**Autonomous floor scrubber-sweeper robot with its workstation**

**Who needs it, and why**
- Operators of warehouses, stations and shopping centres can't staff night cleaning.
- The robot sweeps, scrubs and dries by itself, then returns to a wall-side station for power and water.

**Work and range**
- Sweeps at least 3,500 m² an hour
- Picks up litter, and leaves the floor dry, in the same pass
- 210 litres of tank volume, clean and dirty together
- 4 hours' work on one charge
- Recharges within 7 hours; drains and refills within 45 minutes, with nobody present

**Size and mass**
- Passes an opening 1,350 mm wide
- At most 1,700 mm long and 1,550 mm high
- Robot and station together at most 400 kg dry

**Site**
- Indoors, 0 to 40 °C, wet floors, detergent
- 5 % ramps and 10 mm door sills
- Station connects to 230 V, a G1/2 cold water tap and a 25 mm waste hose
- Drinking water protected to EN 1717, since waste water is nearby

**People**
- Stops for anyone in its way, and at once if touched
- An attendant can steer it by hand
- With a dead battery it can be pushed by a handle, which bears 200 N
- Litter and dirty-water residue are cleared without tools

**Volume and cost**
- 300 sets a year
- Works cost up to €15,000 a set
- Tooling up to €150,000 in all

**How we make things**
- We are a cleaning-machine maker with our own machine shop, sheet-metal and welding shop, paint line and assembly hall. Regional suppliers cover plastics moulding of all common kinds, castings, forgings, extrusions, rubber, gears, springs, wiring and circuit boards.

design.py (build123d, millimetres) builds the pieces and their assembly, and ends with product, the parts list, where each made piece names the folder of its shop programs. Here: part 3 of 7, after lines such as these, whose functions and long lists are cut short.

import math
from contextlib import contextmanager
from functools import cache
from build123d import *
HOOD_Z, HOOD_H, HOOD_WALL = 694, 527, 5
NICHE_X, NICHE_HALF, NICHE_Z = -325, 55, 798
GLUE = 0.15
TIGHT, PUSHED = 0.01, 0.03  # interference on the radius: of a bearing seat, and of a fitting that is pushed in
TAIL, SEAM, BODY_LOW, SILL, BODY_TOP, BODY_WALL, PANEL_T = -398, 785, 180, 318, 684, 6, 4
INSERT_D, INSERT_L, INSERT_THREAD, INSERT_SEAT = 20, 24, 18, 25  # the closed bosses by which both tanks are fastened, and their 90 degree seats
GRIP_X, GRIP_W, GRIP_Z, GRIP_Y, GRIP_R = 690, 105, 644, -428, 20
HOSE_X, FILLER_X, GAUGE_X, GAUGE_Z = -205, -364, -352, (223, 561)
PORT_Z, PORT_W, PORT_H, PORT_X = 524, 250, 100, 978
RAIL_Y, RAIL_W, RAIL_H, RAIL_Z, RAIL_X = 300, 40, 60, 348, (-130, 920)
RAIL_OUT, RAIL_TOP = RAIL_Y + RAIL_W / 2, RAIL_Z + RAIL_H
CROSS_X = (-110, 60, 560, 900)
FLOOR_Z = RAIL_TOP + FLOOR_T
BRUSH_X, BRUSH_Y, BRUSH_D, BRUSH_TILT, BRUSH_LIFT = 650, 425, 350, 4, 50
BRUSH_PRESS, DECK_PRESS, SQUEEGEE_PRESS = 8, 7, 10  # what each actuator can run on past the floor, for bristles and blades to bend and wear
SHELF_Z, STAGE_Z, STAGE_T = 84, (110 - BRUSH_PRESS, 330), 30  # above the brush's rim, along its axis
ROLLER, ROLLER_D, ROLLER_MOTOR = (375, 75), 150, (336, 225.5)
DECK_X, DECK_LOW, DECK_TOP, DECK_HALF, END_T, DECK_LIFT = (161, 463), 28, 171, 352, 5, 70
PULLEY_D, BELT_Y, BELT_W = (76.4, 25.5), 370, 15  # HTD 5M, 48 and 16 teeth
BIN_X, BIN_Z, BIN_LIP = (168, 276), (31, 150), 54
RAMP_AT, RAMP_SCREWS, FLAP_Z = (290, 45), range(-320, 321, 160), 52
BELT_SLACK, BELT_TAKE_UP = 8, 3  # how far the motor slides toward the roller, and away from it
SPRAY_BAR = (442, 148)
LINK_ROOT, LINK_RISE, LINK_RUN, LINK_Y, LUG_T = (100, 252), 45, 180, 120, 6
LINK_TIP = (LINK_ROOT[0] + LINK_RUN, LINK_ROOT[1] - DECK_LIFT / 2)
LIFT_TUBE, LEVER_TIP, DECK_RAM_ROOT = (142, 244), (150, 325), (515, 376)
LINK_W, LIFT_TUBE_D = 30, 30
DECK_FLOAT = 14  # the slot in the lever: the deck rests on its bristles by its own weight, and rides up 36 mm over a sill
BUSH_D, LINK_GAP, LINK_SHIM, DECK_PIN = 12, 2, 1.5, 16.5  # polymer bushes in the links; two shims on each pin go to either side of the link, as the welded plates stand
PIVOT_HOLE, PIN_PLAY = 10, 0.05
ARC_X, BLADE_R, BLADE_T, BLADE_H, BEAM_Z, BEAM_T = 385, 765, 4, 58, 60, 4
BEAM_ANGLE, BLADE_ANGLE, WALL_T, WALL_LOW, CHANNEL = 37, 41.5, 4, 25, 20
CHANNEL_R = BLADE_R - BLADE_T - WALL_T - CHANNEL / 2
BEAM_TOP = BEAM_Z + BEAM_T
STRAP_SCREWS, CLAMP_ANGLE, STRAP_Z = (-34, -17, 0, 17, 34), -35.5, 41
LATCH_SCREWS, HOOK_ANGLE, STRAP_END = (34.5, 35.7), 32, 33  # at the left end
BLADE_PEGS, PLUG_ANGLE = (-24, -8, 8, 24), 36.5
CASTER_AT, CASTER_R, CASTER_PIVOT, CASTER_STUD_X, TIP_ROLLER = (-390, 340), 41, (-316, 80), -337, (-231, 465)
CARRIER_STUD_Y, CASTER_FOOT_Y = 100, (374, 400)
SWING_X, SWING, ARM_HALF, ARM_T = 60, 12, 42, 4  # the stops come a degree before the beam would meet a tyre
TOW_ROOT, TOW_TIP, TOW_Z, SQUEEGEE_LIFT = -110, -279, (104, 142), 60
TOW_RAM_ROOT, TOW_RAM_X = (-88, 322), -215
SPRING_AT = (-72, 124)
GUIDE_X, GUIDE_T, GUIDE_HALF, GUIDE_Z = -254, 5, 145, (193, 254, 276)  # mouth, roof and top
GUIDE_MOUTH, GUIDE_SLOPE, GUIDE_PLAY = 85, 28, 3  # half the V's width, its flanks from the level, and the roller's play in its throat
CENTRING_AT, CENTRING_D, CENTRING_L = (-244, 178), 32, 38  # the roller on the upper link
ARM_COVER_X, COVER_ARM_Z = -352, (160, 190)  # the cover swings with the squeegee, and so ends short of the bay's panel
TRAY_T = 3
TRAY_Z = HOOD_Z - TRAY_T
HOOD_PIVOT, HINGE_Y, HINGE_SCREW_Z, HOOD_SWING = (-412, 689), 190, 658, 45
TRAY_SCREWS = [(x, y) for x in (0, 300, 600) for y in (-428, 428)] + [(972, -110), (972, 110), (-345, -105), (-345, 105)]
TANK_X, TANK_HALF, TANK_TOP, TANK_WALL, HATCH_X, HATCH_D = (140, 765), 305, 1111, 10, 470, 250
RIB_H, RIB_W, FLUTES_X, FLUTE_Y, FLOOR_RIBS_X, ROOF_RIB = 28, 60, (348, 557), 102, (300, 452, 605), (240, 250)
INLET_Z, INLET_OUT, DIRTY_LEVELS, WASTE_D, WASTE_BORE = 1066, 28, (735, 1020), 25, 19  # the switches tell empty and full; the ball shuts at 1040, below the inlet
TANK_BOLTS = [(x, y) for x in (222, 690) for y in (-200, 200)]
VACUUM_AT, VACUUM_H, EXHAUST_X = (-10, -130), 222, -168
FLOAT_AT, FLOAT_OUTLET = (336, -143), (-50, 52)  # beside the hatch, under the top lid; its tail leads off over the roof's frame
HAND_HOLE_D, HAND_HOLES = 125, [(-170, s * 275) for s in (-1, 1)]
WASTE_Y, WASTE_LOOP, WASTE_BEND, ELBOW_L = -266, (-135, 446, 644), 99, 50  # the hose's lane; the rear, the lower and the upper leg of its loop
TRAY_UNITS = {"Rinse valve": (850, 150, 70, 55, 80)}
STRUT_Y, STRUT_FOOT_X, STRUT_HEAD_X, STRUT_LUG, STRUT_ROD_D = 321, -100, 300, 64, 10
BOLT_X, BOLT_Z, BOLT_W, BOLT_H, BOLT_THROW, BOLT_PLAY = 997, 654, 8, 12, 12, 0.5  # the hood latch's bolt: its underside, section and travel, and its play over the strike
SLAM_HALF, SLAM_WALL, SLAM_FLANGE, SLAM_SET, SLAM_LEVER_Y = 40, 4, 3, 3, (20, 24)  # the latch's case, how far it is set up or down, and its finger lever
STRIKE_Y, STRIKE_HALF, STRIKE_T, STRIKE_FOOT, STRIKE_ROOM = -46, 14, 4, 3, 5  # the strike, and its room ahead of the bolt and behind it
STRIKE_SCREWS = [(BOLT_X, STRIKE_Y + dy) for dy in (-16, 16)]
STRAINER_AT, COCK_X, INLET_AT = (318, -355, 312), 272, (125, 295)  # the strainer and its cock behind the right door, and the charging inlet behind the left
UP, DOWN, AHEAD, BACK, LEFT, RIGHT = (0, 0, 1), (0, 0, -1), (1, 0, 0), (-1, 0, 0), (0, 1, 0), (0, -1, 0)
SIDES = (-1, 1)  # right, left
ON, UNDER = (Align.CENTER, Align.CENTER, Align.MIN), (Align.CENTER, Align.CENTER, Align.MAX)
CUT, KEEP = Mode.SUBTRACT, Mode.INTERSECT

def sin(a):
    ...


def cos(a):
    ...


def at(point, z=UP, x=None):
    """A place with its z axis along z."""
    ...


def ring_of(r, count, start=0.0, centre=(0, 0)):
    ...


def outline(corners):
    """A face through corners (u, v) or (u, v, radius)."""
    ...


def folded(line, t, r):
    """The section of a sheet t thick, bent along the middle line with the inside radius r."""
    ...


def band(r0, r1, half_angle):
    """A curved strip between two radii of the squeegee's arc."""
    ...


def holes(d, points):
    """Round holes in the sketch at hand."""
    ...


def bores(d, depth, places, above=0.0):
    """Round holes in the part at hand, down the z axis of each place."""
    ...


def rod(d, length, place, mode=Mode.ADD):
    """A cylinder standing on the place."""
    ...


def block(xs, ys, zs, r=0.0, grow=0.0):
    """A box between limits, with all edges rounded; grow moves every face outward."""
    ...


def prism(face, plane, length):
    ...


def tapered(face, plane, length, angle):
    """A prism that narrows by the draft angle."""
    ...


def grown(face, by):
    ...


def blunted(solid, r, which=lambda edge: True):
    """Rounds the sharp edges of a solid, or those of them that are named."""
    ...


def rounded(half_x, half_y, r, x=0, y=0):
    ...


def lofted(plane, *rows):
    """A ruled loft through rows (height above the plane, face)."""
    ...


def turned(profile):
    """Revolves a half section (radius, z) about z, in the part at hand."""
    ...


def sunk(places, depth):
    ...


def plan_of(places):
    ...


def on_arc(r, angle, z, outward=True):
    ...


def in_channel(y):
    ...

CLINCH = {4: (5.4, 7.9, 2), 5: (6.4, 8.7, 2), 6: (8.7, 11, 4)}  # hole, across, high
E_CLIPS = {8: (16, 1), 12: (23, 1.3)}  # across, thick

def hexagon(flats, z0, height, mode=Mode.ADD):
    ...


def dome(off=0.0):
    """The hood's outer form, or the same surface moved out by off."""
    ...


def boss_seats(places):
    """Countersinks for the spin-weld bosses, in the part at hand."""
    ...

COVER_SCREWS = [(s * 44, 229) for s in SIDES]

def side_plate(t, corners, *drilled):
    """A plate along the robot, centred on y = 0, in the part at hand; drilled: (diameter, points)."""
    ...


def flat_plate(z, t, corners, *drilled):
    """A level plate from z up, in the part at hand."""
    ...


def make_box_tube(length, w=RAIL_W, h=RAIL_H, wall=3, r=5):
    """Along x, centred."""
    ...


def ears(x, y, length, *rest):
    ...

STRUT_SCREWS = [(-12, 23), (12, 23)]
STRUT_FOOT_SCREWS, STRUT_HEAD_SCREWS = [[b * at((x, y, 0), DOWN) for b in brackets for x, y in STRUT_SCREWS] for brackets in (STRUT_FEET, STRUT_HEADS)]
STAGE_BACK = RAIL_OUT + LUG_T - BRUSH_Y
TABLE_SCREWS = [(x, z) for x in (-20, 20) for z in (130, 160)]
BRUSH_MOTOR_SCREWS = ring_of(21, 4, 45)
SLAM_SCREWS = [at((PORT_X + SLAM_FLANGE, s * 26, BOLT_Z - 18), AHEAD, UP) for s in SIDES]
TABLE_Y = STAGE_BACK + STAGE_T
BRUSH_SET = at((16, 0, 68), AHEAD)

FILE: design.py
def make_lift_table():
    zs = (STAGE_Z[0] + 5 + BRUSH_PRESS, 175)
    with BuildPart() as p:
        add(block((-34, 34), (STAGE_BACK + 5, TABLE_Y), zs))
        add([block((-28.05, 28.05), (STAGE_BACK + 11.95, STAGE_BACK + 20.05), zs), block((-22.05, 22.05), (STAGE_BACK, STAGE_BACK + 12), zs)], mode=CUT)
        bores(5, 8, [at((x, TABLE_Y, z), LEFT) for x, z in TABLE_SCREWS])
    return p.part


def make_brush_bracket():
    with BuildPart() as p:
        extrude(Plane.YZ * folded([(TABLE_Y + 2, 175), (TABLE_Y + 2, SHELF_Z + 2), (34, SHELF_Z + 2)], 4, 4), 42, both=True)
        bores(5.5, 4, [at((x, TABLE_Y + 4, z), LEFT) for x, z in TABLE_SCREWS])
        bores(5.5, 4, [at((x, y, SHELF_Z + 4)) for x, y in BRUSH_MOTOR_SCREWS])
        bores(24.4, 4, [at((0, 0, SHELF_Z + 4))])
    return p.part


def make_brush_gusset():
    y, z = TABLE_Y + 4, SHELF_Z + 4
    with BuildPart() as p:
        extrude(Plane.YZ * outline([(y, z + 7), (y + 7, z), (28, z), (28, z + 5), (y + 5, 168), (y, 168)]), 2, both=True)
    return p.part


def make_brush_motor():
    z = SHELF_Z + 4
    with BuildPart() as p:
        turned([(6.05, z - 8), (12, z - 8), (12, z), (27, z), (27, z + 50), (25.5, z + 50), (25.5, z + 135, 4), (0, z + 135), (0, z + 20.1), (6.05, z + 20.1)])
        bores(5, 9, [at((x, y, z), DOWN) for x, y in BRUSH_MOTOR_SCREWS])
    return p.part


def make_brush_shaft():
    with BuildPart() as p:
        rod(12, SHELF_Z + 24 - 50, Pos(0, 0, 50))
        add(block((5, 7), (-6, 6), (50, 76)), mode=CUT)
    return p.part


BRUSH_SCREWS = ring_of(30, 3, 60)


def make_brush_hub():
    with BuildPart() as p:
        turned([(6, 52), (38, 52), (38, 60), (37, 61), (16, 61), (16, 74), (15, 75), (6, 75)])
        bores(6, 9, [at((x, y, 61)) for x, y in BRUSH_SCREWS])
        bores(6, 12, [BRUSH_SET])
    return p.part


def make_side_brush():
    """The ring of bristles is drawn as a cone."""
    with BuildPart() as p:
        turned([(BRUSH_D / 2 - 14, 0), (BRUSH_D / 2, 0), (BRUSH_D / 2 - 1, 1.5), (48, 34), (48, 45), (40, 52), (10, 52), (10, 44), (40, 44), (40, 27)])
        bores(6.6, 8, [at((x, y, 52)) for x, y in BRUSH_SCREWS])
    return p.part


# ---------------------------------------------------------------- the roller deck
RAMP_HOLES = [(x, 0) for x in RAMP_SCREWS]


def make_deck_housing():
    x0, x1, top = DECK_X[0] + 2, DECK_X[1] - 2, DECK_TOP - 1
    with BuildPart() as p:
        extrude(Plane.XZ * folded([(x0 + 62, BIN_Z[0] - 1.3), (x0, BIN_Z[0] - 1.3), (x0, top), (x1, top), (x1, 55)], 2, 2), DECK_HALF, both=True)
        bores(CLINCH[5][0], 2, [FLAP * Pos(*xy) for xy in RAMP_HOLES])
    return p.part


BEARING_SCREWS = ring_of(29, 3, 90, ROLLER)
BELT_LEAN = math.degrees(math.atan2(ROLLER[0] - ROLLER_MOTOR[0], ROLLER_MOTOR[1] - ROLLER[1]))
MOTOR_SCREWS = ring_of(36, 4, 45 + BELT_LEAN, ROLLER_MOTOR)
FLAP = at((DECK_X[0] + 1, 0, FLAP_Z), BACK, RIGHT)  # y runs up
IDLER_SCREWS = [(287, 60), (300, 152), (412, 161)]
BELT_COVER_SCREWS = [(302, 130), (412, 160)]
BIN_MAGNET = (222, 100)


def make_drive_end_plate():
    (x, z), away = ROLLER_MOTOR, (Vector(ROLLER_MOTOR) - Vector(ROLLER)).normalized()
    x0, x1, y0 = DECK_X[0] - 3, DECK_X[1] + 3, DECK_LOW - 3
    with BuildPart() as p:
        side_plate(END_T, [(x0, y0, 5), (x1, y0, 20), (x1, DECK_TOP + 4, 8), (x + 54, DECK_TOP + 4, 6), (x + 54, z + 54, 40), (x - 54, z + 54, 40), (x - 54, DECK_TOP + 4, 6), (x0, DECK_TOP + 4, 5)],
                   (42.3, [ROLLER]), (5, BEARING_SCREWS + BELT_COVER_SCREWS), (12.2, [SPRAY_BAR]), (20.2, [BIN_MAGNET]))
        with BuildSketch(Plane.XZ):  # the motor slides toward the roller to take the belt, and away to tighten it
            for d, points in ((42.3, [ROLLER_MOTOR]), (6.6, MOTOR_SCREWS)):
                with Locations(*[Vector(q) + away * (BELT_TAKE_UP - BELT_SLACK) / 2 for q in points]):
                    SlotCenterToCenter(BELT_SLACK + BELT_TAKE_UP, d, rotation=90 + BELT_LEAN)
        extrude(amount=END_T, both=True, mode=CUT)
    return p.part


def make_open_end_plate():
    (x, z), r = ROLLER, ROLLER_D / 2 + 2
    x0, x1, y0 = DECK_X[0] - 3, DECK_X[1] + 3, DECK_LOW - 3
    with BuildPart() as p:
        side_plate(END_T, [(x0, y0, 5), (x - r, y0), (x - r, z + r, r - 1), (x + r, z + r, r - 1), (x + r, y0 + 20), (x1, y0 + 20, 4), (x1, DECK_TOP + 4, 8), (x0, DECK_TOP + 4, 5)], (5, IDLER_SCREWS))
        add(block((BIN_X[0] - 0.5, BIN_X[1] + 0.5), (-5, 5), (BIN_Z[0] - 0.3, BIN_Z[1] + 0.5)), mode=CUT)
    return p.part


def make_idler_plate():
    with BuildPart() as p:
        side_plate(END_T, [(279, DECK_LOW, 5), (DECK_X[1], DECK_LOW, 20), (DECK_X[1], DECK_TOP, 20), (279, DECK_TOP, 15)], (42.3, [ROLLER]), (5, BEARING_SCREWS), (5.5, IDLER_SCREWS))
    return p.part


def make_spray_bar():
    """Along y; nine jets point down at the roller."""
    with BuildPart() as p:
        rod(12, 2 * DECK_HALF + 30, at((0, -DECK_HALF, 0), LEFT))
        rod(9, 2 * DECK_HALF + 30, at((0, -DECK_HALF, 0), LEFT), CUT)
        bores(1.5, 3, [at((0, y, -6), DOWN) for y in range(-300, 301, 75)])
    return p.part


RAMP = at((RAMP_AT[0], 0, RAMP_AT[1]), (1, 0, 1), LEFT)  # y runs up the slope


def make_ramp_bar():
    with BuildPart() as p:
        Box(2 * DECK_HALF, 15, 8, align=UNDER)
        bores(5, 8, [Pos(*xy) for xy in RAMP_HOLES])
    return p.part


def make_ramp_lip():
    """The roller throws the litter up this lip into the bin."""
    with BuildPart() as p:
        flat_plate(0, 3, rounded(DECK_HALF - 1, 36.5, 2, 0, -18.5), (5.5, RAMP_HOLES))
    return p.part


def make_ramp_strap():
    with BuildPart() as p:
        flat_plate(3, 2, rounded(DECK_HALF - 12, 8, 2), (5.5, RAMP_HOLES))
    return p.part


def make_deck_flap():
    """Closes the gap under the deck's rear wall."""
    with BuildPart() as p:
        flat_plate(0, 3, [(1 - DECK_HALF, 6 - FLAP_Z, 2), (DECK_HALF - 1, 6 - FLAP_Z, 2), (DECK_HALF - 1, 12, 2), (1 - DECK_HALF, 12, 2)], (5.5, RAMP_HOLES))
    return p.part


def make_deck_lug():
    x, z = LINK_TIP
    with BuildPart() as p:
        side_plate(LUG_T, [(x - 45, DECK_TOP), (x + 45, DECK_TOP), (x + 15, z + LINK_RISE + 13, 12), (x - 15, z + LINK_RISE + 13, 12)], (PIVOT_HOLE, [(x, z), (x, z + LINK_RISE)]))
    return p.part


def make_deck_link():
    """From its root at the origin, as it hangs."""
    tip = Vector(LINK_TIP) - Vector(LINK_ROOT)
    with BuildPart() as p:
        with BuildSketch(Plane.XZ):
            with Locations(tip / 2):
                SlotCenterToCenter(tip.length, LINK_W, rotation=math.degrees(math.atan2(tip.Y, tip.X)))
            holes(BUSH_D, [(0, 0), tip])
        extrude(amount=LUG_T / 2, both=True)
    return p.part


DECK_LINK_Y = LINK_Y - LUG_T - LINK_GAP


def make_link_bush():
    """Its flange stands on z = 0."""
    r = PIVOT_HOLE / 2 + 0.02
    with BuildPart() as p:
        turned([(r, -LUG_T), (BUSH_D / 2 - 0.4, -LUG_T), (BUSH_D / 2 + PUSHED, 0.8 - LUG_T), (BUSH_D / 2 + PUSHED, 0), (9, 0), (9, 1), (r + 0.4, 1), (r, 0.6)])
    return p.part


def make_lift_tube():
    with BuildPart() as p:
        Cylinder(LIFT_TUBE_D / 2, 2 * DECK_LINK_Y - LUG_T)
        Cylinder(LIFT_TUBE_D / 2 - 4, 2 * DECK_LINK_Y - LUG_T, mode=CUT)
    return p.part


def make_lift_lever():
    """The actuator's pin pushes on the rear end of its slot to lift the deck, and lies free in it while the deck works."""
    way = (Vector(DECK_RAM_ROOT) - Vector(LEVER_TIP)).normalized()
    middle, lean = Vector(LEVER_TIP) + way * DECK_FLOAT / 2, math.degrees(math.atan2(way.Y, way.X))
    with BuildPart() as p:
        with BuildSketch(Plane.XZ):
            add(round_both(LIFT_TUBE, middle, 23, 14 + DECK_FLOAT / 2))
            holes(LIFT_TUBE_D + 0.3, [LIFT_TUBE])
            with Locations(middle):
                SlotCenterToCenter(DECK_FLOAT, PIVOT_HOLE + 0.2, rotation=lean, mode=CUT)
        extrude(amount=LUG_T / 2, both=True)
    return p.part


def make_pin(grip, hole=PIVOT_HOLE, groove=8):
    """A headed pivot pin, grooved for a DIN 6799 clip."""
    r, head, z = (hole - PIN_PLAY) / 2, hole / 2 + 2.5, -grip - 0.2
    lip = z - E_CLIPS[groove][1] - 0.05
    with BuildPart() as p:
        turned([(0, 3), (head - 0.5, 3), (head, 2.5), (head, 0), (r, 0), (r, z), (groove / 2, z), (groove / 2, lip), (r, lip), (r, z - 3.3), (r - 0.7, z - 4), (0, z - 4)])
    return p.part


def ram_frames(root, tip, y=0, flip=1):
    """The places of an actuator's or strut's case and rod: z runs from each pin toward the other."""
    a, b = Vector(root[0], y, root[1]), Vector(tip[0], y, tip[1])
    return at(a, b - a, (b - a).cross(Vector(LEFT)) * flip), at(b, a - b, (a - b).cross(Vector(LEFT)))


def clevis(width, reach, slot):
    rod(22, width, at((0, -width / 2, 0), LEFT))
    add(block((-11, 11), (-width / 2, width / 2), (0, reach)))
    if slot:
        add(block((-12, 12), (-slot / 2, slot / 2), (-12, reach - 4)), mode=CUT)
    rod(PIVOT_HOLE, width, at((0, -width / 2, 0), LEFT), CUT)


def make_ram_case(length, width, slot):
    """A lead-screw actuator with its motor alongside; its pin lies along y through the origin."""
    with BuildPart() as p:
        clevis(width, 24, slot)
        add(block((-19, 55), (-19, 19), (24, 52), 6))
        rod(36, length - 50, Pos(0, 0, 50))
        rod(34, 70, Pos(37, 0, 50))
        rod(18.1, length - 30, Pos(0, 0, 30), CUT)
    return p.part


def make_ram_rod(length, width, slot, reach=24):
    with BuildPart() as p:
        clevis(width, reach, slot)
        rod(18, length - reach + 2, Pos(0, 0, reach - 2))
    return p.part


def make_roller_shaft(drilled=True):
    """19 mm hexagon bar along z, with seats for two 6202 bearings; the right one slides off with the idler plate, for changing the roller."""
    left, right = DECK_HALF + END_T - 3.5, 3.5 - DECK_HALF - 2 * END_T
    with BuildPart() as p:
        turned([(0, right - 11), (6.8, right - 11), (7.485, right - 10.3), (7.485, right), (9.3, right), (9.3, left), (7.5, left), (7.5, BELT_Y + 25.3), (6.8, BELT_Y + 26), (0, BELT_Y + 26)])
        hexagon(19, -DECK_HALF + 4, 2 * DECK_HALF - 8)
        if drilled:
            bores(CROSS_PIN, 2 * PULLEY_HUB[0], [Pos(0, 0, BELT_Y) * pulley_screw(0)])
    return p.part


def make_roller():
    """The bristles are drawn as a ribbed drum on a core with a hexagon bore."""
    with BuildPart() as p:
        with BuildSketch():
            Circle(ROLLER_D / 2 - 0.1)
            with PolarLocations(ROLLER_D / 2, 12, 15):
                SlotOverall(70, 12, mode=CUT)
            add(outline(ring_of(19.2 / 2 / cos(30), 6)), mode=CUT)
        extrude(amount=DECK_HALF - 2, both=True)
    return p.part


def make_bearing_cup():
    """z = 0 lies on the plate; it takes a 6202 bearing."""
    with BuildPart() as p:
        turned([(17.5 - TIGHT, -3), (18, -3.5), (20.5, -3.5), (21, -3), (21, 0), (36, 0), (36, 5), (22, 5), (22, 10), (21, 11), (14, 11), (14, 7.5), (17.5 - TIGHT, 7.5)])
        bores(5.5, 5, [at((x, y, 5)) for x, y in ring_of(29, 3, 90)])
    return p.part


def make_roller_motor():
    """Its face is z = 0."""
    with BuildPart() as p:
        turned([(6.05, 3), (21, 3), (21, 0), (44, 0), (44, -180, 6), (0, -180), (0, -30.1), (6.05, -30.1)])
        add(block((-62, -40), (-15, 15), (-170, -130), 3))
        bores(6, 12, [at((x, y, 0)) for x, y in ring_of(36, 4, 45)])
    return p.part


def make_roller_motor_shaft():
    with BuildPart() as p:
        rod(12, BELT_Y + 26 - DECK_HALF + 30, Pos(0, 0, -30))
        add(block((5.5, 7), (-6, 6), (20, 50)), mode=CUT)
    return p.part


PULLEY_HUB, CROSS_PIN = (20, 12), 4


def pulley_screw(k):
    return at((PULLEY_HUB[k], 0, BELT_W + 6), AHEAD)


def make_pulley(k, bore):
    """z = 0 is the belt's inner edge. The roller's (0) takes a cross pin, and has no flanges, so that the belt slides on; the motor's takes a set screw."""
    r, hub = PULLEY_D[k] / 2, PULLEY_HUB[k]
    rim = [(r + 3, -1.5), (r + 3, -0.5), (r, -0.5), (r, BELT_W + 0.5), (r + 3, BELT_W + 0.5), (r + 3, BELT_W + 1.5)] if k else [(r, -1.5), (r, BELT_W + 1.5)]
    with BuildPart() as p:
        turned([(bore / 2, -1.5), *rim, (hub, BELT_W + 1.5), (hub, 26), (bore / 2, 26)])
        bores(*((5, hub - 3) if k else (CROSS_PIN, 2 * hub)), [pulley_screw(k)])
    return p.part


def round_pulleys(r0, r1):
    return round_both(ROLLER, ROLLER_MOTOR, r0, r1)


def round_both(a, b, r0, r1):
    """The outline round two circles."""
    a, b = Vector(a), Vector(b)
    way, lean = (b - a).normalized(), math.degrees(math.acos((r0 - r1) / (b - a).length))
    u, v = way.rotate(Axis.Z, lean), way.rotate(Axis.Z, -lean)
    return Face(Wire([Edge.make_three_point_arc(a + u * r0, a - way * r0, a + v * r0), Edge.make_line(a + v * r0, b + v * r1), Edge.make_three_point_arc(b + v * r1, b + way * r1, b + u * r1), Edge.make_line(b + u * r1, a + u * r0)]))


def make_belt():
    r0, r1 = PULLEY_D[0] / 2 + 0.02, PULLEY_D[1] / 2 + 0.02
    with BuildPart() as p:
        with BuildSketch(Plane.XZ.offset(-BELT_Y)):
            add(round_pulleys(r0 + 2, r1 + 2))
            add(round_pulleys(r0, r1), mode=CUT)
        extrude(amount=-BELT_W)
    return p.part


def belt_cover_form(wall=0.0):
    y = DECK_HALF + END_T
    cup = lofted(Plane.XZ, (-y, round_pulleys(47 - wall, 48 - wall)), (wall - BELT_Y - 31, round_pulleys(45.7 - wall, 46.7 - wall)))
    return cup.fillet(5 - wall, cup.edges().group_by(Axis.Y)[-1])


def make_belt_cover():
    ears = [at((x, DECK_HALF + END_T, z), LEFT) for x, z in BELT_COVER_SCREWS]
    with BuildPart() as p:
        add(belt_cover_form())
        for ear in ears:
            rod(28, 3, ear)
        add(belt_cover_form(2.5), mode=CUT)
        bores(5.5, 3, sunk(ears, -3))
    return p.part


BIN_Y = (-DECK_HALF - END_T, DECK_HALF - 2)


def make_bin():
    """Its low lip faces the roller; the holes let the water run back to the floor."""
    x0, x1, z = BIN_X[0] + 0.75, BIN_X[1] - 0.75, BIN_Z[0] + 0.75
    with BuildPart() as p:
        extrude(Plane.XZ.offset(-BIN_Y[0]) * folded([(x0, BIN_Z[1]), (x0, z), (x1, z), (x1, BIN_LIP)], 1.5, 2), BIN_Y[0] - BIN_Y[1])
        bores(4, 2, [at((250, y, BIN_Z[0] + 1.5)) for y in range(-300, 301, 60)])
    return p.part


def make_bin_end():
    with BuildPart() as p:
        side_plate(2, [(BIN_X[0], BIN_Z[0], 3.5), (BIN_X[1], BIN_Z[0], 3.5), (BIN_X[1], BIN_Z[1], 3), (BIN_X[0], BIN_Z[1], 3)])
    return p.part


def make_bin_front():
    with BuildPart() as p:
        side_plate(2, [(BIN_X[0] - 6, BIN_Z[0] - 4, 4), (BIN_X[1] + 2, BIN_Z[0] - 4, 4), (BIN_X[1] + 2, BIN_Z[1] + 8, 4), (BIN_X[0] - 6, BIN_Z[1] + 8, 4)], (6.6, [BIN_MAGNET]))
    return p.part


def make_knob():
    with BuildPart() as p:
        turned([(0, 0), (8, 0), (8, 12), (18, 18, 3), (18, 28, 5), (0, 28)])
        bores(6, 12, [at((0, 0, 0), DOWN)])
    return p.part


# ---------------------------------------------------------------- the squeegee
REAR_WALL_R, FRONT_WALL_R = CHANNEL_R + CHANNEL / 2, CHANNEL_R - CHANNEL / 2 - WALL_T
CARRIER_STUDS = [in_channel(s * CARRIER_STUD_Y) for s in SIDES]
CASTER_STUDS, CASTER_BOLTS = [[in_channel(s * y) for s in SIDES] for y in CASTER_FOOT_Y]
BEAM_NUTS = CASTER_BOLTS + [(TIP_ROLLER[0], s * TIP_ROLLER[1]) for s in SIDES]
SUCTION = in_channel(0)


def make_beam_plate():
    with BuildPart() as p:
        with BuildSketch(Plane.XY.offset(BEAM_Z)):
            add(band(FRONT_WALL_R - 9, BLADE_R + 5, BEAM_ANGLE + 0.5))
            with Locations(*[(TIP_ROLLER[0], s * TIP_ROLLER[1]) for s in SIDES]):
                Circle(17)
            with Locations(SUCTION):
                SlotOverall(76, CHANNEL - 2, rotation=90, mode=CUT)
            holes(6, CARRIER_STUDS + CASTER_STUDS)
            holes(CLINCH[6][0], BEAM_NUTS)
        extrude(amount=BEAM_T)
    return p.part


def arc_strip(r, t, half_angle, zs, d, angles):
    """A rolled strip of the squeegee with radial holes, in the part at hand."""
    extrude(Plane.XY.offset(zs[0]) * band(r, r + t, half_angle), zs[1] - zs[0], dir=UP)
    bores(d, t + 1, [on_arc(r + t, a, STRAP_Z) for a in angles], 1)


def make_rear_wall():
    with BuildPart() as p:
        arc_strip(REAR_WALL_R, WALL_T, BEAM_ANGLE, (WALL_LOW, BEAM_Z), 4, (CLAMP_ANGLE, *BLADE_PEGS, *LATCH_SCREWS))
    return p.part


def make_front_wall():
    with BuildPart() as p:
        arc_strip(FRONT_WALL_R, WALL_T, BEAM_ANGLE, (WALL_LOW, BEAM_Z), 4, STRAP_SCREWS)
    return p.part


def make_rear_blade():
    with BuildPart() as p:
        arc_strip(BLADE_R - BLADE_T, BLADE_T, BLADE_ANGLE, (0, BLADE_H), 4.5, (CLAMP_ANGLE, *BLADE_PEGS, *LATCH_SCREWS))
    return p.part


def make_front_blade():
    """Its notches let the water into the suction channel."""
    with BuildPart() as p:
        arc_strip(FRONT_WALL_R - BLADE_T, BLADE_T, BEAM_ANGLE + 1, (0, BLADE_H), 4.5, STRAP_SCREWS)
        add([on_arc(FRONT_WALL_R, a, 0) * block((-1, 9), (-3, 3), (-6, 2)) for a in range(-30, 31, 10)], mode=CUT)
    return p.part


def make_channel_plug():
    """Closes each end of the suction channel; it stands across the channel, which runs along y."""
    half = [(CHANNEL / 2 + WALL_T - GLUE, 0), (CHANNEL / 2 + WALL_T - GLUE, WALL_LOW - GLUE), (CHANNEL / 2 - GLUE, WALL_LOW - GLUE), (CHANNEL / 2 - GLUE, BEAM_Z - GLUE)]
    with BuildPart() as p:
        side_plate(10, half + [(-x, z) for x, z in reversed(half)])
    return p.part


def arc_block(r, t, angles, zs):
    """A curved block between two angles of the squeegee's arc."""
    a, b = angles
    return Pos(ARC_X, 0) * Rot(0, 0, -(a + b) / 2) * Pos(-ARC_X, 0) * prism(band(r, r + t, (b - a) / 2), Plane.XY.offset(zs[0]), zs[1] - zs[0])


def make_rear_strap():
    """Its right end is clamped, and the latch draws the left end tight, so that it presses the blade on its wall all along."""
    with BuildPart() as p:
        add(arc_block(BLADE_R, 2, (0.5 - BEAM_ANGLE, STRAP_END), (WALL_LOW + 1, BLADE_H - 2)))
        bores(4.5, 3, [on_arc(BLADE_R + 2, a, STRAP_Z) for a in (CLAMP_ANGLE, HOOK_ANGLE)], 1)
    return p.part


def make_strap_latch():
    """Drawn shut, past its centre: base, lever and the hook in the strap's hole"""
    start, r, (low, high) = STRAP_END + 0.5, BLADE_R, (STRAP_Z - 12, STRAP_Z + 12)
    with BuildPart() as p:
        add(arc_block(r, 2, (start, 36.4), (low, high)))
        add([arc_block(r, 12, (start, 37.2), zs) for zs in ((low, low + 2), (high - 2, high))])
        add(arc_block(r + 10, 2, (36.4, 38), (low, high)))
        add(arc_block(r + 2, 2, (HOOK_ANGLE - 0.4, start + 0.4), (STRAP_Z - 5, STRAP_Z + 5)))
        rod(4, 3, on_arc(r + 0.2, HOOK_ANGLE, STRAP_Z) * Pos(0, 0.25, 0))
        bores(4.5, 3, [on_arc(r + 2, a, STRAP_Z) for a in LATCH_SCREWS], 1)
    return p.part


def make_front_strap():
    with BuildPart() as p:
        arc_strip(FRONT_WALL_R - BLADE_T - 2, 2, BEAM_ANGLE - 0.5, (WALL_LOW + 1, BLADE_H - 2), 4.5, STRAP_SCREWS)
    return p.part


def make_strap_clamp():
    with BuildPart() as p:
        extrude(Plane.XZ * folded([(-15, 12), (-15, 1), (15, 1), (15, 12)], 2, 2), 13, both=True)
        bores(4.5, 2, [Pos(0, 0, 2)])
    return p.part


CARRIER_TOP = BEAM_TOP + 4


def make_carrier_plate():
    with BuildPart() as p:
        flat_plate(BEAM_TOP, 4, [(-384, -60, 20), (-372, -122, 12), (-335, -122, 12), (-300, -56, 20), (-260, -56, 8), (-260, 56, 8), (-300, 56, 20), (-335, 122, 12), (-372, 122, 12), (-384, 60, 20)], (6.6, CARRIER_STUDS))
        with BuildSketch(Plane.XY.offset(BEAM_TOP)):
            with Locations(SUCTION):
                SlotOverall(76, CHANNEL - 2, rotation=90)
        extrude(amount=4, mode=CUT)
    return p.part


def make_carrier_post():
    """Its arm reaches back over the suction shoe to the cover's plate."""
    rear, front, (low, top) = TOW_TIP - 26, TOW_TIP + 13, COVER_ARM_Z
    with BuildPart() as p:
        side_plate(ARM_T, [(rear, CARRIER_TOP), (front, CARRIER_TOP), (front, TOW_Z[1] + 6, 12), (rear + 10, top, 10), (ARM_COVER_X + 3, top), (ARM_COVER_X + 3, low), (rear, low, 10)], (PIVOT_HOLE, [(TOW_TIP, z) for z in TOW_Z]))
    return p.part


def make_cover_plate():
    """Stands astride the hose."""
    half = [(26, 232, 20), (26, COVER_ARM_Z[0] - 2, 3), (69, COVER_ARM_Z[0] - 2, 3), (69, 251, 16)]
    with BuildPart() as p:
        with BuildSketch(Plane.YZ.offset(ARM_COVER_X)):
            add(outline(half + [(-y, z, r) for y, z, r in reversed(half)]))
            holes(3.8, COVER_SCREWS)
        extrude(amount=3)
    return p.part


def make_centring_guide():
    """As the squeegee is raised, the roller on the upper link rolls up the V into its throat: the squeegee is centred before its casters reach the height of the sump cap.
    The V would wedge at a friction of 0.5, and the roller has 0.1 at most."""
    x, y, face = GUIDE_X + GUIDE_T / 2, GUIDE_HALF - GUIDE_T / 2, CROSS_X[0] - RAIL_W / 2
    (mouth, roof, top), throat = GUIDE_Z, CENTRING_D / 2 + GUIDE_PLAY
    v = [(GUIDE_MOUTH, mouth - 10), (GUIDE_MOUTH, mouth), (throat, mouth + (GUIDE_MOUTH - throat) * sin(GUIDE_SLOPE) / cos(GUIDE_SLOPE), 10), (throat, roof, 12)]
    with BuildPart() as p:
        extrude(Plane.XY.offset(mouth) * folded([(face, -y), (x, -y), (x, y), (face, y)], GUIDE_T, GUIDE_T), RAIL_TOP - mouth, dir=UP)
        extrude(Plane.XZ * outline([(x - 10, mouth), (x + 30, mouth, 10), (face, RAIL_Z + 5), (face, RAIL_TOP - 5), (face - 30, RAIL_TOP - 5, 10), (x + 30, top, 10), (x - 10, top)]), 200, both=True, mode=KEEP)
        add(prism(outline(v + [(-u, *rest) for u, *rest in reversed(v)]), Plane.YZ.offset(GUIDE_X - 1), GUIDE_T + 2), mode=CUT)
    return p.part


SHOE_TOP = 142


def shoe_form(wall=0.0):
    x = SUCTION[0]
    box = lofted(Plane.XY.offset(CARRIER_TOP), (0, rounded(23 - wall, 46 - wall, 12 - wall, x)), (34 - wall, rounded(22.5 - wall, 44 - wall, 12 - wall, x)))
    return box.fillet(6 - wall, box.edges().group_by(Axis.Z)[-1])


def make_suction_shoe():
    """Leads from the slot in the beam to the 38 mm hose."""
    x, z = SUCTION[0], CARRIER_TOP
    with BuildPart() as p:
        flat_plate(z, 3, [(x - 25, -52, 30), (x - 4, -112, 8), (x + 25, -112, 8), (x + 25, 112, 8), (x - 4, 112, 8), (x - 25, 52, 30)], (6.6, CARRIER_STUDS))
        add(shoe_form())
        with Locations((x, 0, z + 26)):
            Cone(22.2, 21.6, SHOE_TOP - z - 26, align=ON)
        add(shoe_form(3), mode=CUT)
        with Locations((x, 0, z + 27)):
            Cone(18.4, 19, SHOE_TOP - z - 27, align=ON, mode=CUT)
    return p.part


FOOT_TOP = BEAM_TOP + 3
CASTER_TUBE = (-347, -280, 24)  # rear, front, across flats
FORK_ROOF = FOOT_TOP + CASTER_TUBE[2] + 5


def make_caster_foot():
    """The left one; turned over, it is the right one."""
    y = CASTER_AT[1]
    with BuildPart() as p:
        flat_plate(-1.5, 3, [(-318, y - 19, 4), (-274, y - 19, 4), (-232, 402, 6), (-254, 414, 6), (-300, y + 19, 6), (-318, y + 19, 4)], (6.6, [CASTER_STUDS[1], CASTER_BOLTS[1]]))
    return p.part


def make_caster_arm():
    x0, x1, side = CASTER_TUBE
    with BuildPart() as p:
        with Locations(((x0 + x1) / 2, 0, FOOT_TOP + side / 2)):
            add(make_box_tube(x1 - x0, side, side, 2, 3))
        bores(6.6, side, [at((CASTER_PIVOT[0], side / 2, CASTER_PIVOT[1]), LEFT), at((CASTER_STUD_X, 0, FOOT_TOP + side))])
    return p.part

def make_caster_fork():
    """Its wing nut tilts it against a rubber washer, and so sets the pitch of the blades."""
    x, z = CASTER_AT[0], CASTER_R
    with BuildPart() as p:
        extrude(Plane.YZ.offset(-410) * folded([(-14, 20), (-14, FORK_ROOF - 1), (14, FORK_ROOF - 1), (14, 20)], 2, 2), 110)
        extrude(Plane.XZ * outline([(-364, 100), (-364, FORK_ROOF - 5), (-370, FORK_ROOF - 5), (x - 16, z - 5, 8), (x + 4, z - 15, 8), (-352, 70, 6), (-304, 70, 3), (-304, 100)]), 20, both=True, mode=KEEP)
        bores(6.6, 30, [at((x, 15, z), LEFT), at((CASTER_PIVOT[0], 15, CASTER_PIVOT[1]), LEFT)])
        bores(9, 2, [at((CASTER_STUD_X, 0, FORK_ROOF))])
    return p.part


def make_caster_wheel():
    with BuildPart() as p:
        half = [(6.05, 12), (13, 12), (13, 8), (25, 8), (27, 12), (CASTER_R, 12, 5)]
        turned(half + [(r, -z, *rest) for r, z, *rest in reversed(half)])
    return p.part


def make_sleeve(bore, outside, length):
    with BuildPart() as p:
        turned([(bore / 2, 0), (outside / 2 - 0.3, 0), (outside / 2, 0.3), (outside / 2, length - 0.3), (outside / 2 - 0.3, length), (bore / 2, length)])
    return p.part


TOW_HALF = ARM_HALF + 0.5 + 3


def make_tow_link():
    """A channel with its pins' axes at z = 0."""
    with BuildPart() as p:
        extrude(Plane.YZ.offset(TOW_TIP - 12) * folded([(1.5 - TOW_HALF, 11), (1.5 - TOW_HALF, -16.5), (TOW_HALF - 1.5, -16.5), (TOW_HALF - 1.5, 11)], 3, 3), TOW_ROOT - TOW_TIP + 24)
        extrude(Plane.XZ * outline([(TOW_TIP - 11, 11, 10), (TOW_TIP - 11, -11, 10), (-245, -11), (-245, -20), (-150, -20), (-150, -11), (TOW_ROOT + 11, -11, 10), (TOW_ROOT + 11, 11, 10)]), 60, both=True, mode=KEEP)
        bores(PIVOT_HOLE, 2 * TOW_HALF, [at((x, TOW_HALF, 0), LEFT) for x in (TOW_TIP, TOW_RAM_X, TOW_ROOT)])
    return p.part


CENTRING_PIN = at((CENTRING_AT[0] + GUIDE_T, 0, CENTRING_AT[1]), AHEAD)
CENTRING_GRIP = GUIDE_T + CENTRING_L + 0.5


def make_centring_post():
    """Stands across the upper link's channel, and carries the roller's pin."""
    (x, z), floor = CENTRING_AT, TOW_Z[1] - 15
    half = [(TOW_HALF - 3, floor, 3.5), (TOW_HALF - 3, TOW_Z[1] + 11, 5), (10, z + 13, 10)]
    with BuildPart() as p:
        with BuildSketch(Plane.YZ.offset(x)):
            add(outline(half + [(-y, *rest) for y, *rest in reversed(half)]))
            holes(PIVOT_HOLE, [(0, z)])
        extrude(amount=GUIDE_T)
    return p.part


ARM_Z = 88


def make_swing_cheek():
    with BuildPart() as p:
        side_plate(ARM_T, [(TOW_ROOT - 14, ARM_Z, 3), (SWING_X + 26, ARM_Z, 3), (SWING_X + 26, 116, 6), (-50, 116, 10), (-64, 160, 30), (-72, TOW_RAM_ROOT[1] + 14, 12), (-104, TOW_RAM_ROOT[1] + 14, 12), (TOW_ROOT - 14, 160, 30)],
                   (PIVOT_HOLE, [(TOW_ROOT, z) for z in TOW_Z] + [TOW_RAM_ROOT]), (4, [SPRING_AT]))
    return p.part


def make_swing_web():
    y = ARM_HALF - ARM_T
    with BuildPart() as p:
        flat_plate(ARM_Z + 6, ARM_T, [(-95, -y), (SWING_X + 26, -y), (SWING_X + 26, y), (-95, y)], (36.3, [(SWING_X, 0)]))
    return p.part


def make_flanged_bush():
    with BuildPart() as p:
        turned([(10.02, -20), (11.5, -20), (12.04, -19), (12.04, 0), (16, 0), (16, 2), (10.02, 2)])
    return p.part


ANCHOR_EYE = 11
SPRING_Y = (ARM_HALF + ANCHOR_EYE + 1.3, RAIL_OUT - ANCHOR_EYE - 1.3)  # the hooks bear on the far side of each eye


def make_spring_anchor():
    with BuildPart() as p:
        turned([(0, -4), (2, -4), (2, 0), (6, 0), (6, 3), (0, 3)])
        add(block((-1.5, 1.5), (-5.5, 5.5), (2, ANCHOR_EYE + 5)))
        rod(5, 4, at((-2, 0, ANCHOR_EYE), AHEAD), CUT)
    return p.part


def make_centring_spring():
    with BuildPart() as p:
        turned([(7, 0), (9, 0), (9, SPRING_Y[1] - SPRING_Y[0]), (7, SPRING_Y[1] - SPRING_Y[0])])
    return p.part


# ---------------------------------------------------------------- inside the hood
HINGE_SCREWS = [(x, dy) for x in (147, 167) for dy in (-12, 12)]
HINGES = [Pos(HOOD_PIVOT[0], s * HINGE_Y, HOOD_PIVOT[1]) for s in SIDES]
VACUUM_SCREWS = ring_of(60, 3, 0, VACUUM_AT)
GRIP_SCREWS = [(GRIP_X + s * 28, -384) for s in SIDES]
TRAY_CABLE_HOLES = [(-118, -150), (-118, 150)]


def make_tray():
    with BuildPart() as p:
        with BuildSketch(Plane.XY.offset(TRAY_Z)):
            add(outline([(-390, -455, 280), (1005, -455, 300), (1005, 455, 300), (-390, 455, 280)]))
            add(outline([(-400, -NICHE_HALF - 3), (NICHE_X + 3, -NICHE_HALF - 3, 10), (NICHE_X + 3, NICHE_HALF + 3, 10), (-400, NICHE_HALF + 3)]), mode=CUT)
            with Locations(((HOSE_X + EXHAUST_X) / 2, 0)):
                SlotCenterToCenter(EXHAUST_X - HOSE_X, 56, mode=CUT)
            holes(56, [VACUUM_AT, *TRAY_CABLE_HOLES])
            holes(50, plan_of([TANK_DRAIN]))
            holes(HAND_HOLE_D, HAND_HOLES)
            holes(10, TANK_BOLTS)
            holes(6.6, VACUUM_SCREWS + plan_of(STRUT_HEAD_SCREWS))
            holes(5.5, TRAY_SCREWS + STRIKE_SCREWS + plan_of(h * Pos(*s) for h in HINGES for s in HINGE_SCREWS))
            holes(CLINCH[5][0], GRIP_SCREWS + ears(*TRAY_UNITS["Rinse valve"]))
        extrude(amount=TRAY_T)
    return p.part


def make_hand_hole_plug():
    """Snaps into the tray, which lies under z = 0."""
    r = HAND_HOLE_D / 2
    with BuildPart() as p:
        turned([(0, 2), (r + 4, 2, 1), (r + 4, 0), (r - 0.05, 0), (r - 0.05, -TRAY_T - 0.1), (r + 0.5, -TRAY_T - 0.4), (r - 0.5, -TRAY_T - 5), (r - 1.5, -TRAY_T - 5), (r - 1.5, 0), (0, 0)])
    return p.part


def make_hinge_foot():
    face = TAIL - HOOD_PIVOT[0]
    with BuildPart() as p:
        add(block((face - 4, face), (-32, 32), (-42, -8)))
        for y0, y1 in ((-40, -22.2), (22.2, 40)):
            rod(14, y1 - y0, at((0, y0, 0), LEFT))
            add(block((0, face), (y0, y1), (-12, -4)))
        rod(8, 80, at((0, -40, 0), LEFT))
        bores(6.6, 4, [at((face - 4, dy, HINGE_SCREW_Z - HOOD_PIVOT[1]), BACK) for dy in (-18, 18)])
    return p.part


def make_hinge_leaf():
    top = TRAY_Z - HOOD_PIVOT[1]
    with BuildPart() as p:
        add(block((0, 178), (-22, 22), (top - 5, top)))
        rod(14, 44, at((0, -22, 0), LEFT))
        rod(8.1, 44, at((0, -22, 0), LEFT), CUT)
        bores(5, 5, [at((x, y, top)) for x, y in HINGE_SCREWS])
    return p.part


def make_hinge_cap(side):
    """The blister on the hood's rim over each hinge; its foot is bonded on the hinge's strap."""
    x, low = HOOD_PIVOT[0], HOOD_Z + 3
    side_view = [(x - 2, low), (x + 8, low), (x + 8, TRAY_Z + GLUE), (x + 21, TRAY_Z + GLUE), (x + 21, low + 30), (x + 19, low + 30), (x + 9, low + 11, 25), (x - 2, low + 3, 2)]
    with BuildPart() as p:
        extrude(Plane.XZ.offset(-side * HINGE_Y) * outline(side_view), 30, both=True)
        add(Pos(0, 0, -0.3) * dome(0.3), mode=CUT)
    return p.part


def make_hinge_cover():
    """The blister under each hinge. It is taped over the foot and its screws."""
    face, screws = TAIL - HOOD_PIVOT[0] - GLUE, HINGE_SCREW_Z - HOOD_PIVOT[1]
    with BuildPart() as p:
        side_plate(70, [(face, -47), (face - 2, -47), (face - 9.5, -38, 10), (face - 9.5, -22, 14), (face - 15, -14), (face - 15, -12.3), (face, -12.3)])
        add(block((face - 4, face), (-32.3, 32.3), (-42.3, 0)), mode=CUT)
        for dy in (-18, 18):
            rod(11.5, 3.6, at((face - 4, dy, screws), BACK), CUT)
    return p.part


def make_hood_grip():
    """Its leg hangs in the body's recess."""
    half, low = GRIP_W / 2 - 8.5, GRIP_Z + 6
    with BuildPart() as p:
        extrude(Plane.YZ.offset(GRIP_X) * folded([(-372, TRAY_Z - 1), (GRIP_Y - 22, TRAY_Z - 1), (GRIP_Y - 22, low)], 2, 3), half, both=True)
        extrude(Plane.XZ * rounded(half, 40, GRIP_R - 6, GRIP_X, low + 40), 600, both=True, mode=KEEP)
        bores(5.5, 2, [at((x, y, TRAY_Z)) for x, y in GRIP_SCREWS])
    return p.part


def make_grip_lip():
    y = GRIP_Y - 23
    with BuildPart() as p:
        flat_plate(GRIP_Z + 26, 3, [(GRIP_X - 34, y), (GRIP_X - 34, y - 17, 8), (GRIP_X + 34, y - 17, 8), (GRIP_X + 34, y)])
    return p.part


def make_hood_latch():
    """It stands on the nose post, below the finger hold's sill. The ends of the lever's slot stop the bolt; the spring inside is not drawn"""
    bolt, top = (BOLT_X - BOLT_W / 2 - 0.1, BOLT_X + BOLT_W / 2 + 0.1), BOLT_Z + BOLT_H + SLAM_WALL
    end = SLAM_LEVER_Y[1] + BOLT_THROW
    with BuildPart() as p:
        add(block((PORT_X, BOLT_X + BOLT_W / 2 + SLAM_WALL), (-SLAM_HALF, SLAM_HALF), (BOLT_Z - SLAM_WALL, top)))
        extrude(Plane.YZ.offset(PORT_X) * rounded(SLAM_HALF, 18, 4, 0, BOLT_Z - 14), SLAM_FLANGE)
        with BuildSketch(*[Plane(screw) for screw in SLAM_SCREWS]):
            SlotCenterToCenter(2 * SLAM_SET, 6.6)
        extrude(amount=-SLAM_FLANGE, mode=CUT)
        add(block(bolt, (-SLAM_HALF, end), (BOLT_Z - 0.05, BOLT_Z + BOLT_H + 0.05)), mode=CUT)
        add(block(bolt, (SLAM_LEVER_Y[0], end), (BOLT_Z, top)), mode=CUT)
    return p.part


def make_latch_bolt():
    """The closing strike rides down its 45 degree nose. The hand in the finger hold pushes its lever to the left, and lifts the hood."""
    tip, bevel, top, crest = -SLAM_HALF - BOLT_THROW, BOLT_H - 1, BOLT_Z + BOLT_H, TRAY_Z - 5
    (y0, y1), x0, x1, sill = SLAM_LEVER_Y, BOLT_X - BOLT_W / 2, BOLT_X + BOLT_W / 2, top + SLAM_WALL + 1
    with BuildPart() as p:
        extrude(Plane.YZ.offset(x0) * outline([(tip, BOLT_Z), (y1, BOLT_Z), (y1, top), (tip + bevel, top), (tip, top - bevel)]), BOLT_W)
        extrude(Plane.XZ.offset(-y1) * outline([(x0, top), (x1, top), (x1, sill), (x1 + 20, sill, 5), (x1 + 20, crest, 5), (x0, crest, 3)]), y1 - y0)
    return p.part


def make_hood_strike():
    """Screwed through the tray into the hood's rim; the bolt shoots through its eye."""
    foot, low, high, half = TRAY_Z - STRIKE_FOOT, BOLT_Z - BOLT_PLAY, BOLT_Z + BOLT_H + STRIKE_ROOM, BOLT_W / 2 + STRIKE_ROOM
    with BuildPart() as p:
        flat_plate(foot, STRIKE_FOOT, rounded(STRIKE_HALF, 25, 4, BOLT_X, STRIKE_Y), (5.5, STRIKE_SCREWS))
        with BuildSketch(Plane.XZ.offset(-STRIKE_Y)):
            with Locations((BOLT_X, 0)):
                add(outline([(-STRIKE_HALF, low - 7, 4), (STRIKE_HALF, low - 7, 4), (STRIKE_HALF, foot), (-STRIKE_HALF, foot)]))
                add(outline([(-half, low, 1), (half, low, 1), (half, high, 1), (-half, high, 1)]), mode=CUT)
        extrude(amount=STRIKE_T / 2, both=True)
    return p.part


def make_strut_bracket():
    with BuildPart() as p:
        extrude(Plane.YZ * folded([(2, STRUT_LUG + 12), (2, 2), (34, 2)], 4, 4), 22, both=True)
        extrude(Plane.XZ * outline([(-22, 0), (22, 0), (22, 24), (11, STRUT_LUG + 12, 9), (-11, STRUT_LUG + 12, 9), (-22, 24)]), 60, both=True, mode=KEEP)
        bores(PIVOT_HOLE, 4, [at((0, 4, STRUT_LUG), LEFT)])
        bores(CLINCH[6][0], 4, [at((x, y, 4)) for x, y in STRUT_SCREWS])
    return p.part


def swung(point, pivot, angle):
    """A point (x, z) after turning about y through the pivot; a positive angle lifts what lies ahead."""
    x, z = point[0] - pivot[0], point[1] - pivot[1]
    return pivot[0] + x * cos(angle) - z * sin(angle), pivot[1] + x * sin(angle) + z * cos(angle)


STRUT_FOOT, STRUT_HEAD = (STRUT_FOOT_X, FLOOR_Z + STRUT_LUG), (STRUT_HEAD_X, TRAY_Z - STRUT_LUG)
STRUT_SHUT, STRUT_OPEN = math.dist(STRUT_FOOT, STRUT_HEAD), math.dist(STRUT_FOOT, swung(STRUT_HEAD, HOOD_PIVOT, HOOD_SWING))
STRUT_ROD, STRUT_TUBE = 390, 365
LOCK_PIVOT, LOCK_END, LOCK_BORE = 26, STRUT_OPEN - STRUT_TUBE - 2, 24  # the locking tube, from the rod's eye
LOCK_TILT = round(math.degrees((LOCK_BORE - STRUT_ROD_D) / 2 / (LOCK_END - LOCK_PIVOT)), 2)


def strut_eye():
    rod(20, 8, at((0, -4, 0), LEFT))
    add(block((-5, 5), (-4, 4), (0, 32)))
    rod(PIVOT_HOLE, 8, at((0, -4, 0), LEFT), CUT)


def make_strut_tube():
    """Near shut, the hood's weight outdoes the pair, closes the latch and seats the hood on its buffers; near open, they raise it and hold it up.
    The dirty tank is drained before the hood is opened."""
    stop, bore = STRUT_OPEN - STRUT_ROD + 8, STRUT_ROD_D / 2 + 0.05
    with BuildPart() as p:
        strut_eye()
        turned([(0, 30), (11, 30, 2), (11, STRUT_TUBE, 2), (bore, STRUT_TUBE), (bore, stop), (9, stop), (9, 34), (0, 34)])
    return p.part


def make_strut_rod():
    r = STRUT_ROD_D / 2
    with BuildPart() as p:
        strut_eye()
        turned([(0, 30), (r, 30), (r, STRUT_ROD - 8), (8.95, STRUT_ROD - 8), (8.95, STRUT_ROD), (0, STRUT_ROD)])
        rod(4.1, 8, at((0, -4, LOCK_PIVOT), LEFT), CUT)
    return p.part


def make_locking_tube():
    """It rides over the right strut. At full stroke a spring in its cap tips it on to the cylinder's end, where it props the hood whatever is in the tank, until a hand presses it back in line."""
    r = LOCK_BORE / 2
    with BuildPart() as p:
        turned([(0, LOCK_PIVOT - 4), (r + 2, LOCK_PIVOT - 4, 2), (r + 2, LOCK_END), (r, LOCK_END), (r, LOCK_PIVOT + 3.5), (0, LOCK_PIVOT + 3.5)])
        add(block((-5.5, 5.5), (-4.1, 4.1), (0, LOCK_PIVOT + 4)), mode=CUT)
        rod(4, 10, at((0, -5, LOCK_PIVOT), LEFT))
    return p.part


TANK_INSERTS = [at((x, y, HOOD_Z), DOWN) for x, y in TANK_BOLTS]
TANK_INLET, TANK_OUTLET = at((TANK_X[0], 0, INLET_Z), BACK), at((TANK_X[0], 200, 740), BACK)  # from the squeegee, and to the drain hose
TANK_SWITCHES = [at((TANK_X[0], 0, z), BACK) for z in DIRTY_LEVELS]
TANK_DRAIN = at((222, WASTE_Y, HOOD_Z), DOWN)
FLOAT, RINSE = at((*FLOAT_AT, TANK_TOP)), at((200, 205, TANK_TOP))
HATCH, HATCH_THREAD, RING_H, BASKET_H = Pos(HATCH_X, 0, TANK_TOP), HATCH_D + 20, 24, 190
BASKET_KEY = (16, 12)  # width and height


def tank_plan():
    """Each wall has two upright flutes, which leave no flat wider than 150 mm."""
    (x0, x1), h = TANK_X, TANK_HALF
    flute = lambda middle: [(middle - RIB_W / 2 - 14, 0, 26), (middle - RIB_W / 2 + 12, RIB_H, 14), (middle + RIB_W / 2 - 12, RIB_H, 14), (middle + RIB_W / 2 + 14, 0, 26)]
    ends = [q for s in SIDES for q in flute(s * FLUTE_Y) if q[0] < 0]
    right = [*[(x0 + d, y, r) for y, d, r in reversed(ends)], (x0, -h, 40), *[(x, d - h, r) for m in FLUTES_X for x, d, r in flute(m)], (x1, -h, 40), *[(x1 - d, y, r) for y, d, r in ends]]
    return outline(right + [(x, -y, r) for x, y, r in reversed(right)])


def tank_form(wall=0.0):
    """The tank as it leaves the mould; with a wall, the room inside. A raised frame round the hatch and three ribs in the floor stiffen it."""
    floor, roof = HOOD_Z + wall, TANK_TOP - wall
    tank = blunted(prism(grown(tank_plan(), -wall), Plane.XY.offset(floor), roof - floor), 18 - wall)
    steep, steeper = [wall * (1 - sin(draft)) / cos(draft) for draft in (10, 5)]  # keep the wall even on the drafted flanks
    ribs = [tapered(rounded(RIB_W / 2 + steep, 215 + steep, 24 + steep, x), Plane.XY.offset(floor), RIB_H, 10) for x in FLOOR_RIBS_X]
    half_x, half_y = ROOF_RIB
    frame = tapered(rounded(half_x - steeper, half_y - steeper, 100 - steeper, HATCH_X), Plane.XY.offset(roof), RIB_H, 5)
    dish = tapered(rounded(half_x - RIB_W + steeper + 3, half_y - RIB_W + steeper + 3, 45 + steeper, HATCH_X), Plane.XY, RIB_H, 5).mirror(Plane.XY)
    tank = tank.cut(*ribs).fuse(frame.cut(Pos(0, 0, roof + RIB_H) * dish))
    for z, r in ((floor, 14 - wall), (floor + RIB_H, 6 + wall), (roof, 6 + wall), (roof + RIB_H, 14 - wall)):
        tank = blunted(tank, r, lambda edge: abs(edge.center().Z - z) < 0.1)
    return tank


def make_dirty_tank():
    """Its wall bears the full suction, when the float shuts or the hose is blocked."""
    with BuildPart() as p:
        add(tank_form())
        add(tank_form(TANK_WALL), mode=CUT)
        for d, places in ((16, [RINSE]), (INSERT_D, TANK_INSERTS), (22, TANK_SWITCHES), (28, [TANK_DRAIN]), (38, [TANK_INLET, TANK_OUTLET]), (50, [FLOAT]), (HATCH_D, [HATCH])):
            bores(d, TANK_WALL + 1, places)
        boss_seats(TANK_INSERTS)
    return p.part


def make_waste_elbow():
    """Pushed on the tank's tail from below; z = 0 is the axis of its own tail, which points to the rear."""
    r, high = WASTE_D / 2, HOOD_Z - WASTE_LOOP[2]
    with BuildPart() as p:
        turned([(0, -r - 2), (r + 3.5, -r - 2, 8), (r + 3.5, high - 6), (0, high - 6)])
        rod(WASTE_D, ELBOW_L, at((0, 0, 0), BACK))
        rod(WASTE_D - 2 * PUSHED, 30, Pos(0, 0, high - 28), CUT)
        rod(WASTE_BORE + 2, high, Pos(0, 0, -WASTE_BORE / 2 - 1), CUT)
        rod(WASTE_BORE, ELBOW_L, at((0, 0, 0), BACK), CUT)
    return p.part


def make_hatch_ring():
    """Welded on the tank with its notch straight ahead; the basket hangs on its ledge."""
    r, thread = HATCH_D / 2, HATCH_THREAD / 2
    with BuildPart() as p:
        turned([(r, 0), (r + 25, 0), (r + 25, 5), (thread, 5), (thread, RING_H), (r + 4, RING_H), (r + 4, RING_H - 3), (r, RING_H - 3)])
        wide, high = BASKET_KEY
        add(block((r - 2, r + 3.5), (-wide / 2 - 0.3, wide / 2 + 0.3), (RING_H - 3.5 - high, RING_H)), mode=CUT)
    return p.part


def make_hatch():
    """It is screwed on to its ring by hand. The moulded thread of the bought pair is not drawn"""
    r = HATCH_THREAD / 2
    with BuildPart() as p:
        turned([(r, 8), (r + 6, 8), (r + 6, RING_H + 6, 3), (0, RING_H + 6), (0, RING_H), (r, RING_H)])
        add([Rot(0, 0, a) * block((-r + 10, r - 10), (-4, 4), (RING_H + 4, RING_H + 20), 3) for a in (0, 90)])
    return p.part


def make_basket():
    """The inlet pipe blows in through its side. It seats only with its key in the ring's notch, and the hatch, which clears its rim, won't shut until it does.
    Its windows hold 3 mm mesh, which is not drawn"""
    r, rim = HATCH_D / 2 - 1, RING_H - 3
    with BuildPart() as p:
        turned([(r - 2, rim + 2), (r + 4.5, rim + 2), (r + 4.5, rim), (r, rim), (r, -BASKET_H), (0, -BASKET_H), (0, 2 - BASKET_H), (r - 2, 2 - BASKET_H)])
        wide, high = BASKET_KEY
        add(block((r - 1.5, r + 4), (-wide / 2, wide / 2), (rim - high, rim)))
        add([Rot(0, 0, 45 * k) * block((r - 20, r + 1), (-38, 38), (15 - BASKET_H, -80), 5) for k in range(8)], mode=CUT)
        bores(44, 10, [at((-r, 0, INLET_Z - TANK_TOP), BACK)], 1)
    return p.part


def make_float_cage():
    """A ball in a cage with a filter sock, which shuts off the suction when the tank is full; its outlet faces the rear.
    Its nut is undone through the hatch, and it lifts out through the top lid's opening."""
    x, z = FLOAT_OUTLET
    with BuildPart() as p:
        turned([(0, -155), (24, -155), (24, -20), (25, -19), (25, 0), (33, 0), (33, 4), (24, 4), (24, z + 25, 6), (0, z + 25), (0, z + 20), (20, z + 20), (20, -151), (0, -151)])
        rod(38, 32, at((x + 32, 0, z), BACK))
        rod(32, -x, at((0, 0, z), BACK), CUT)
        add([block((-30, 30), (-8, 8), (-144, -60)), block((-8, 8), (-30, 30), (-144, -60))], mode=CUT)
    return p.part


def make_rinse_nozzle():
    with BuildPart() as p:
        turned([(3, -20), (7, -20), (8, -19), (8, 0), (12, 0), (12, 4), (6, 4), (6, 24), (5.2, 28), (3, 28)])
    return p.part


def make_vacuum_motor():
    with BuildPart() as p:
        turned([(24, 0), (72, 0), (72, 8), (50, 12), (50, 105), (73, 105, 6), (73, 180, 10), (19, 185), (19, VACUUM_H), (16, VACUUM_H), (16, 180), (0, 180), (0, 40), (24, 40)])
        rod(32, 40, at((-60, 0, 142), BACK))  # its exhaust
        rod(27, 38, at((-62, 0, 142), BACK), CUT)
        bores(6, 8, [at((x, y, 0), DOWN) for x, y in ring_of(60, 3)])
    return p.part


# ---------------------------------------------------------------- electrics
def make_unit(x, y, length, width, height):
    """A bought unit on a foot with two ears; its plug is on top."""
    with BuildPart() as p:
        flat_plate(0, 3, [(a * (length / 2 + 16), b * min(width / 2, 20), 4) for a, b in ((-1, -1), (1, -1), (1, 1), (-1, 1))], (5.5, ears(0, 0, length)))
        with BuildSketch():
            RectangleRounded(length, width, 5)
        extrude(amount=height - 8)
        a, b = (9, 0.4 * width) if width > 2 * length else (0.4 * length, 9)
        add(block((-a, a), (-b, b), (height - 9, height), 1.5))
    return p.part


def make_drain_valve(x, y, length, width, height):
    """Its tails lie in line with the hose, and the inlet's holds the lower leg of the loop."""
    z = WASTE_LOOP[1] - FLOOR_Z
    with BuildPart() as p:
        flat_plate(0, 3, rounded(length / 2 + 16, 20, 4), (5.5, ears(0, 0, length)))
        extrude(rounded(30, width / 2, 5), z + 22)
        add(block((-40, 40), (-width / 2, width / 2), (z + 20, height), 5))
        rod(WASTE_D, length, at((-length / 2, 0, z), AHEAD))
        rod(WASTE_BORE, length, at((-length / 2, 0, z), AHEAD), CUT)
    return p.part


STRAINER_TAILS = [at((COCK_X - 50, STRAINER_AT[1] + dy, STRAINER_AT[2]), BACK) for dy in (-10, 10)] + [at(Vector(STRAINER_AT) + Vector(46, 0, 0), AHEAD)]  # two in, one out
COCK = at((COCK_X, STRAINER_AT[1], STRAINER_AT[2] - 14), DOWN, BACK)
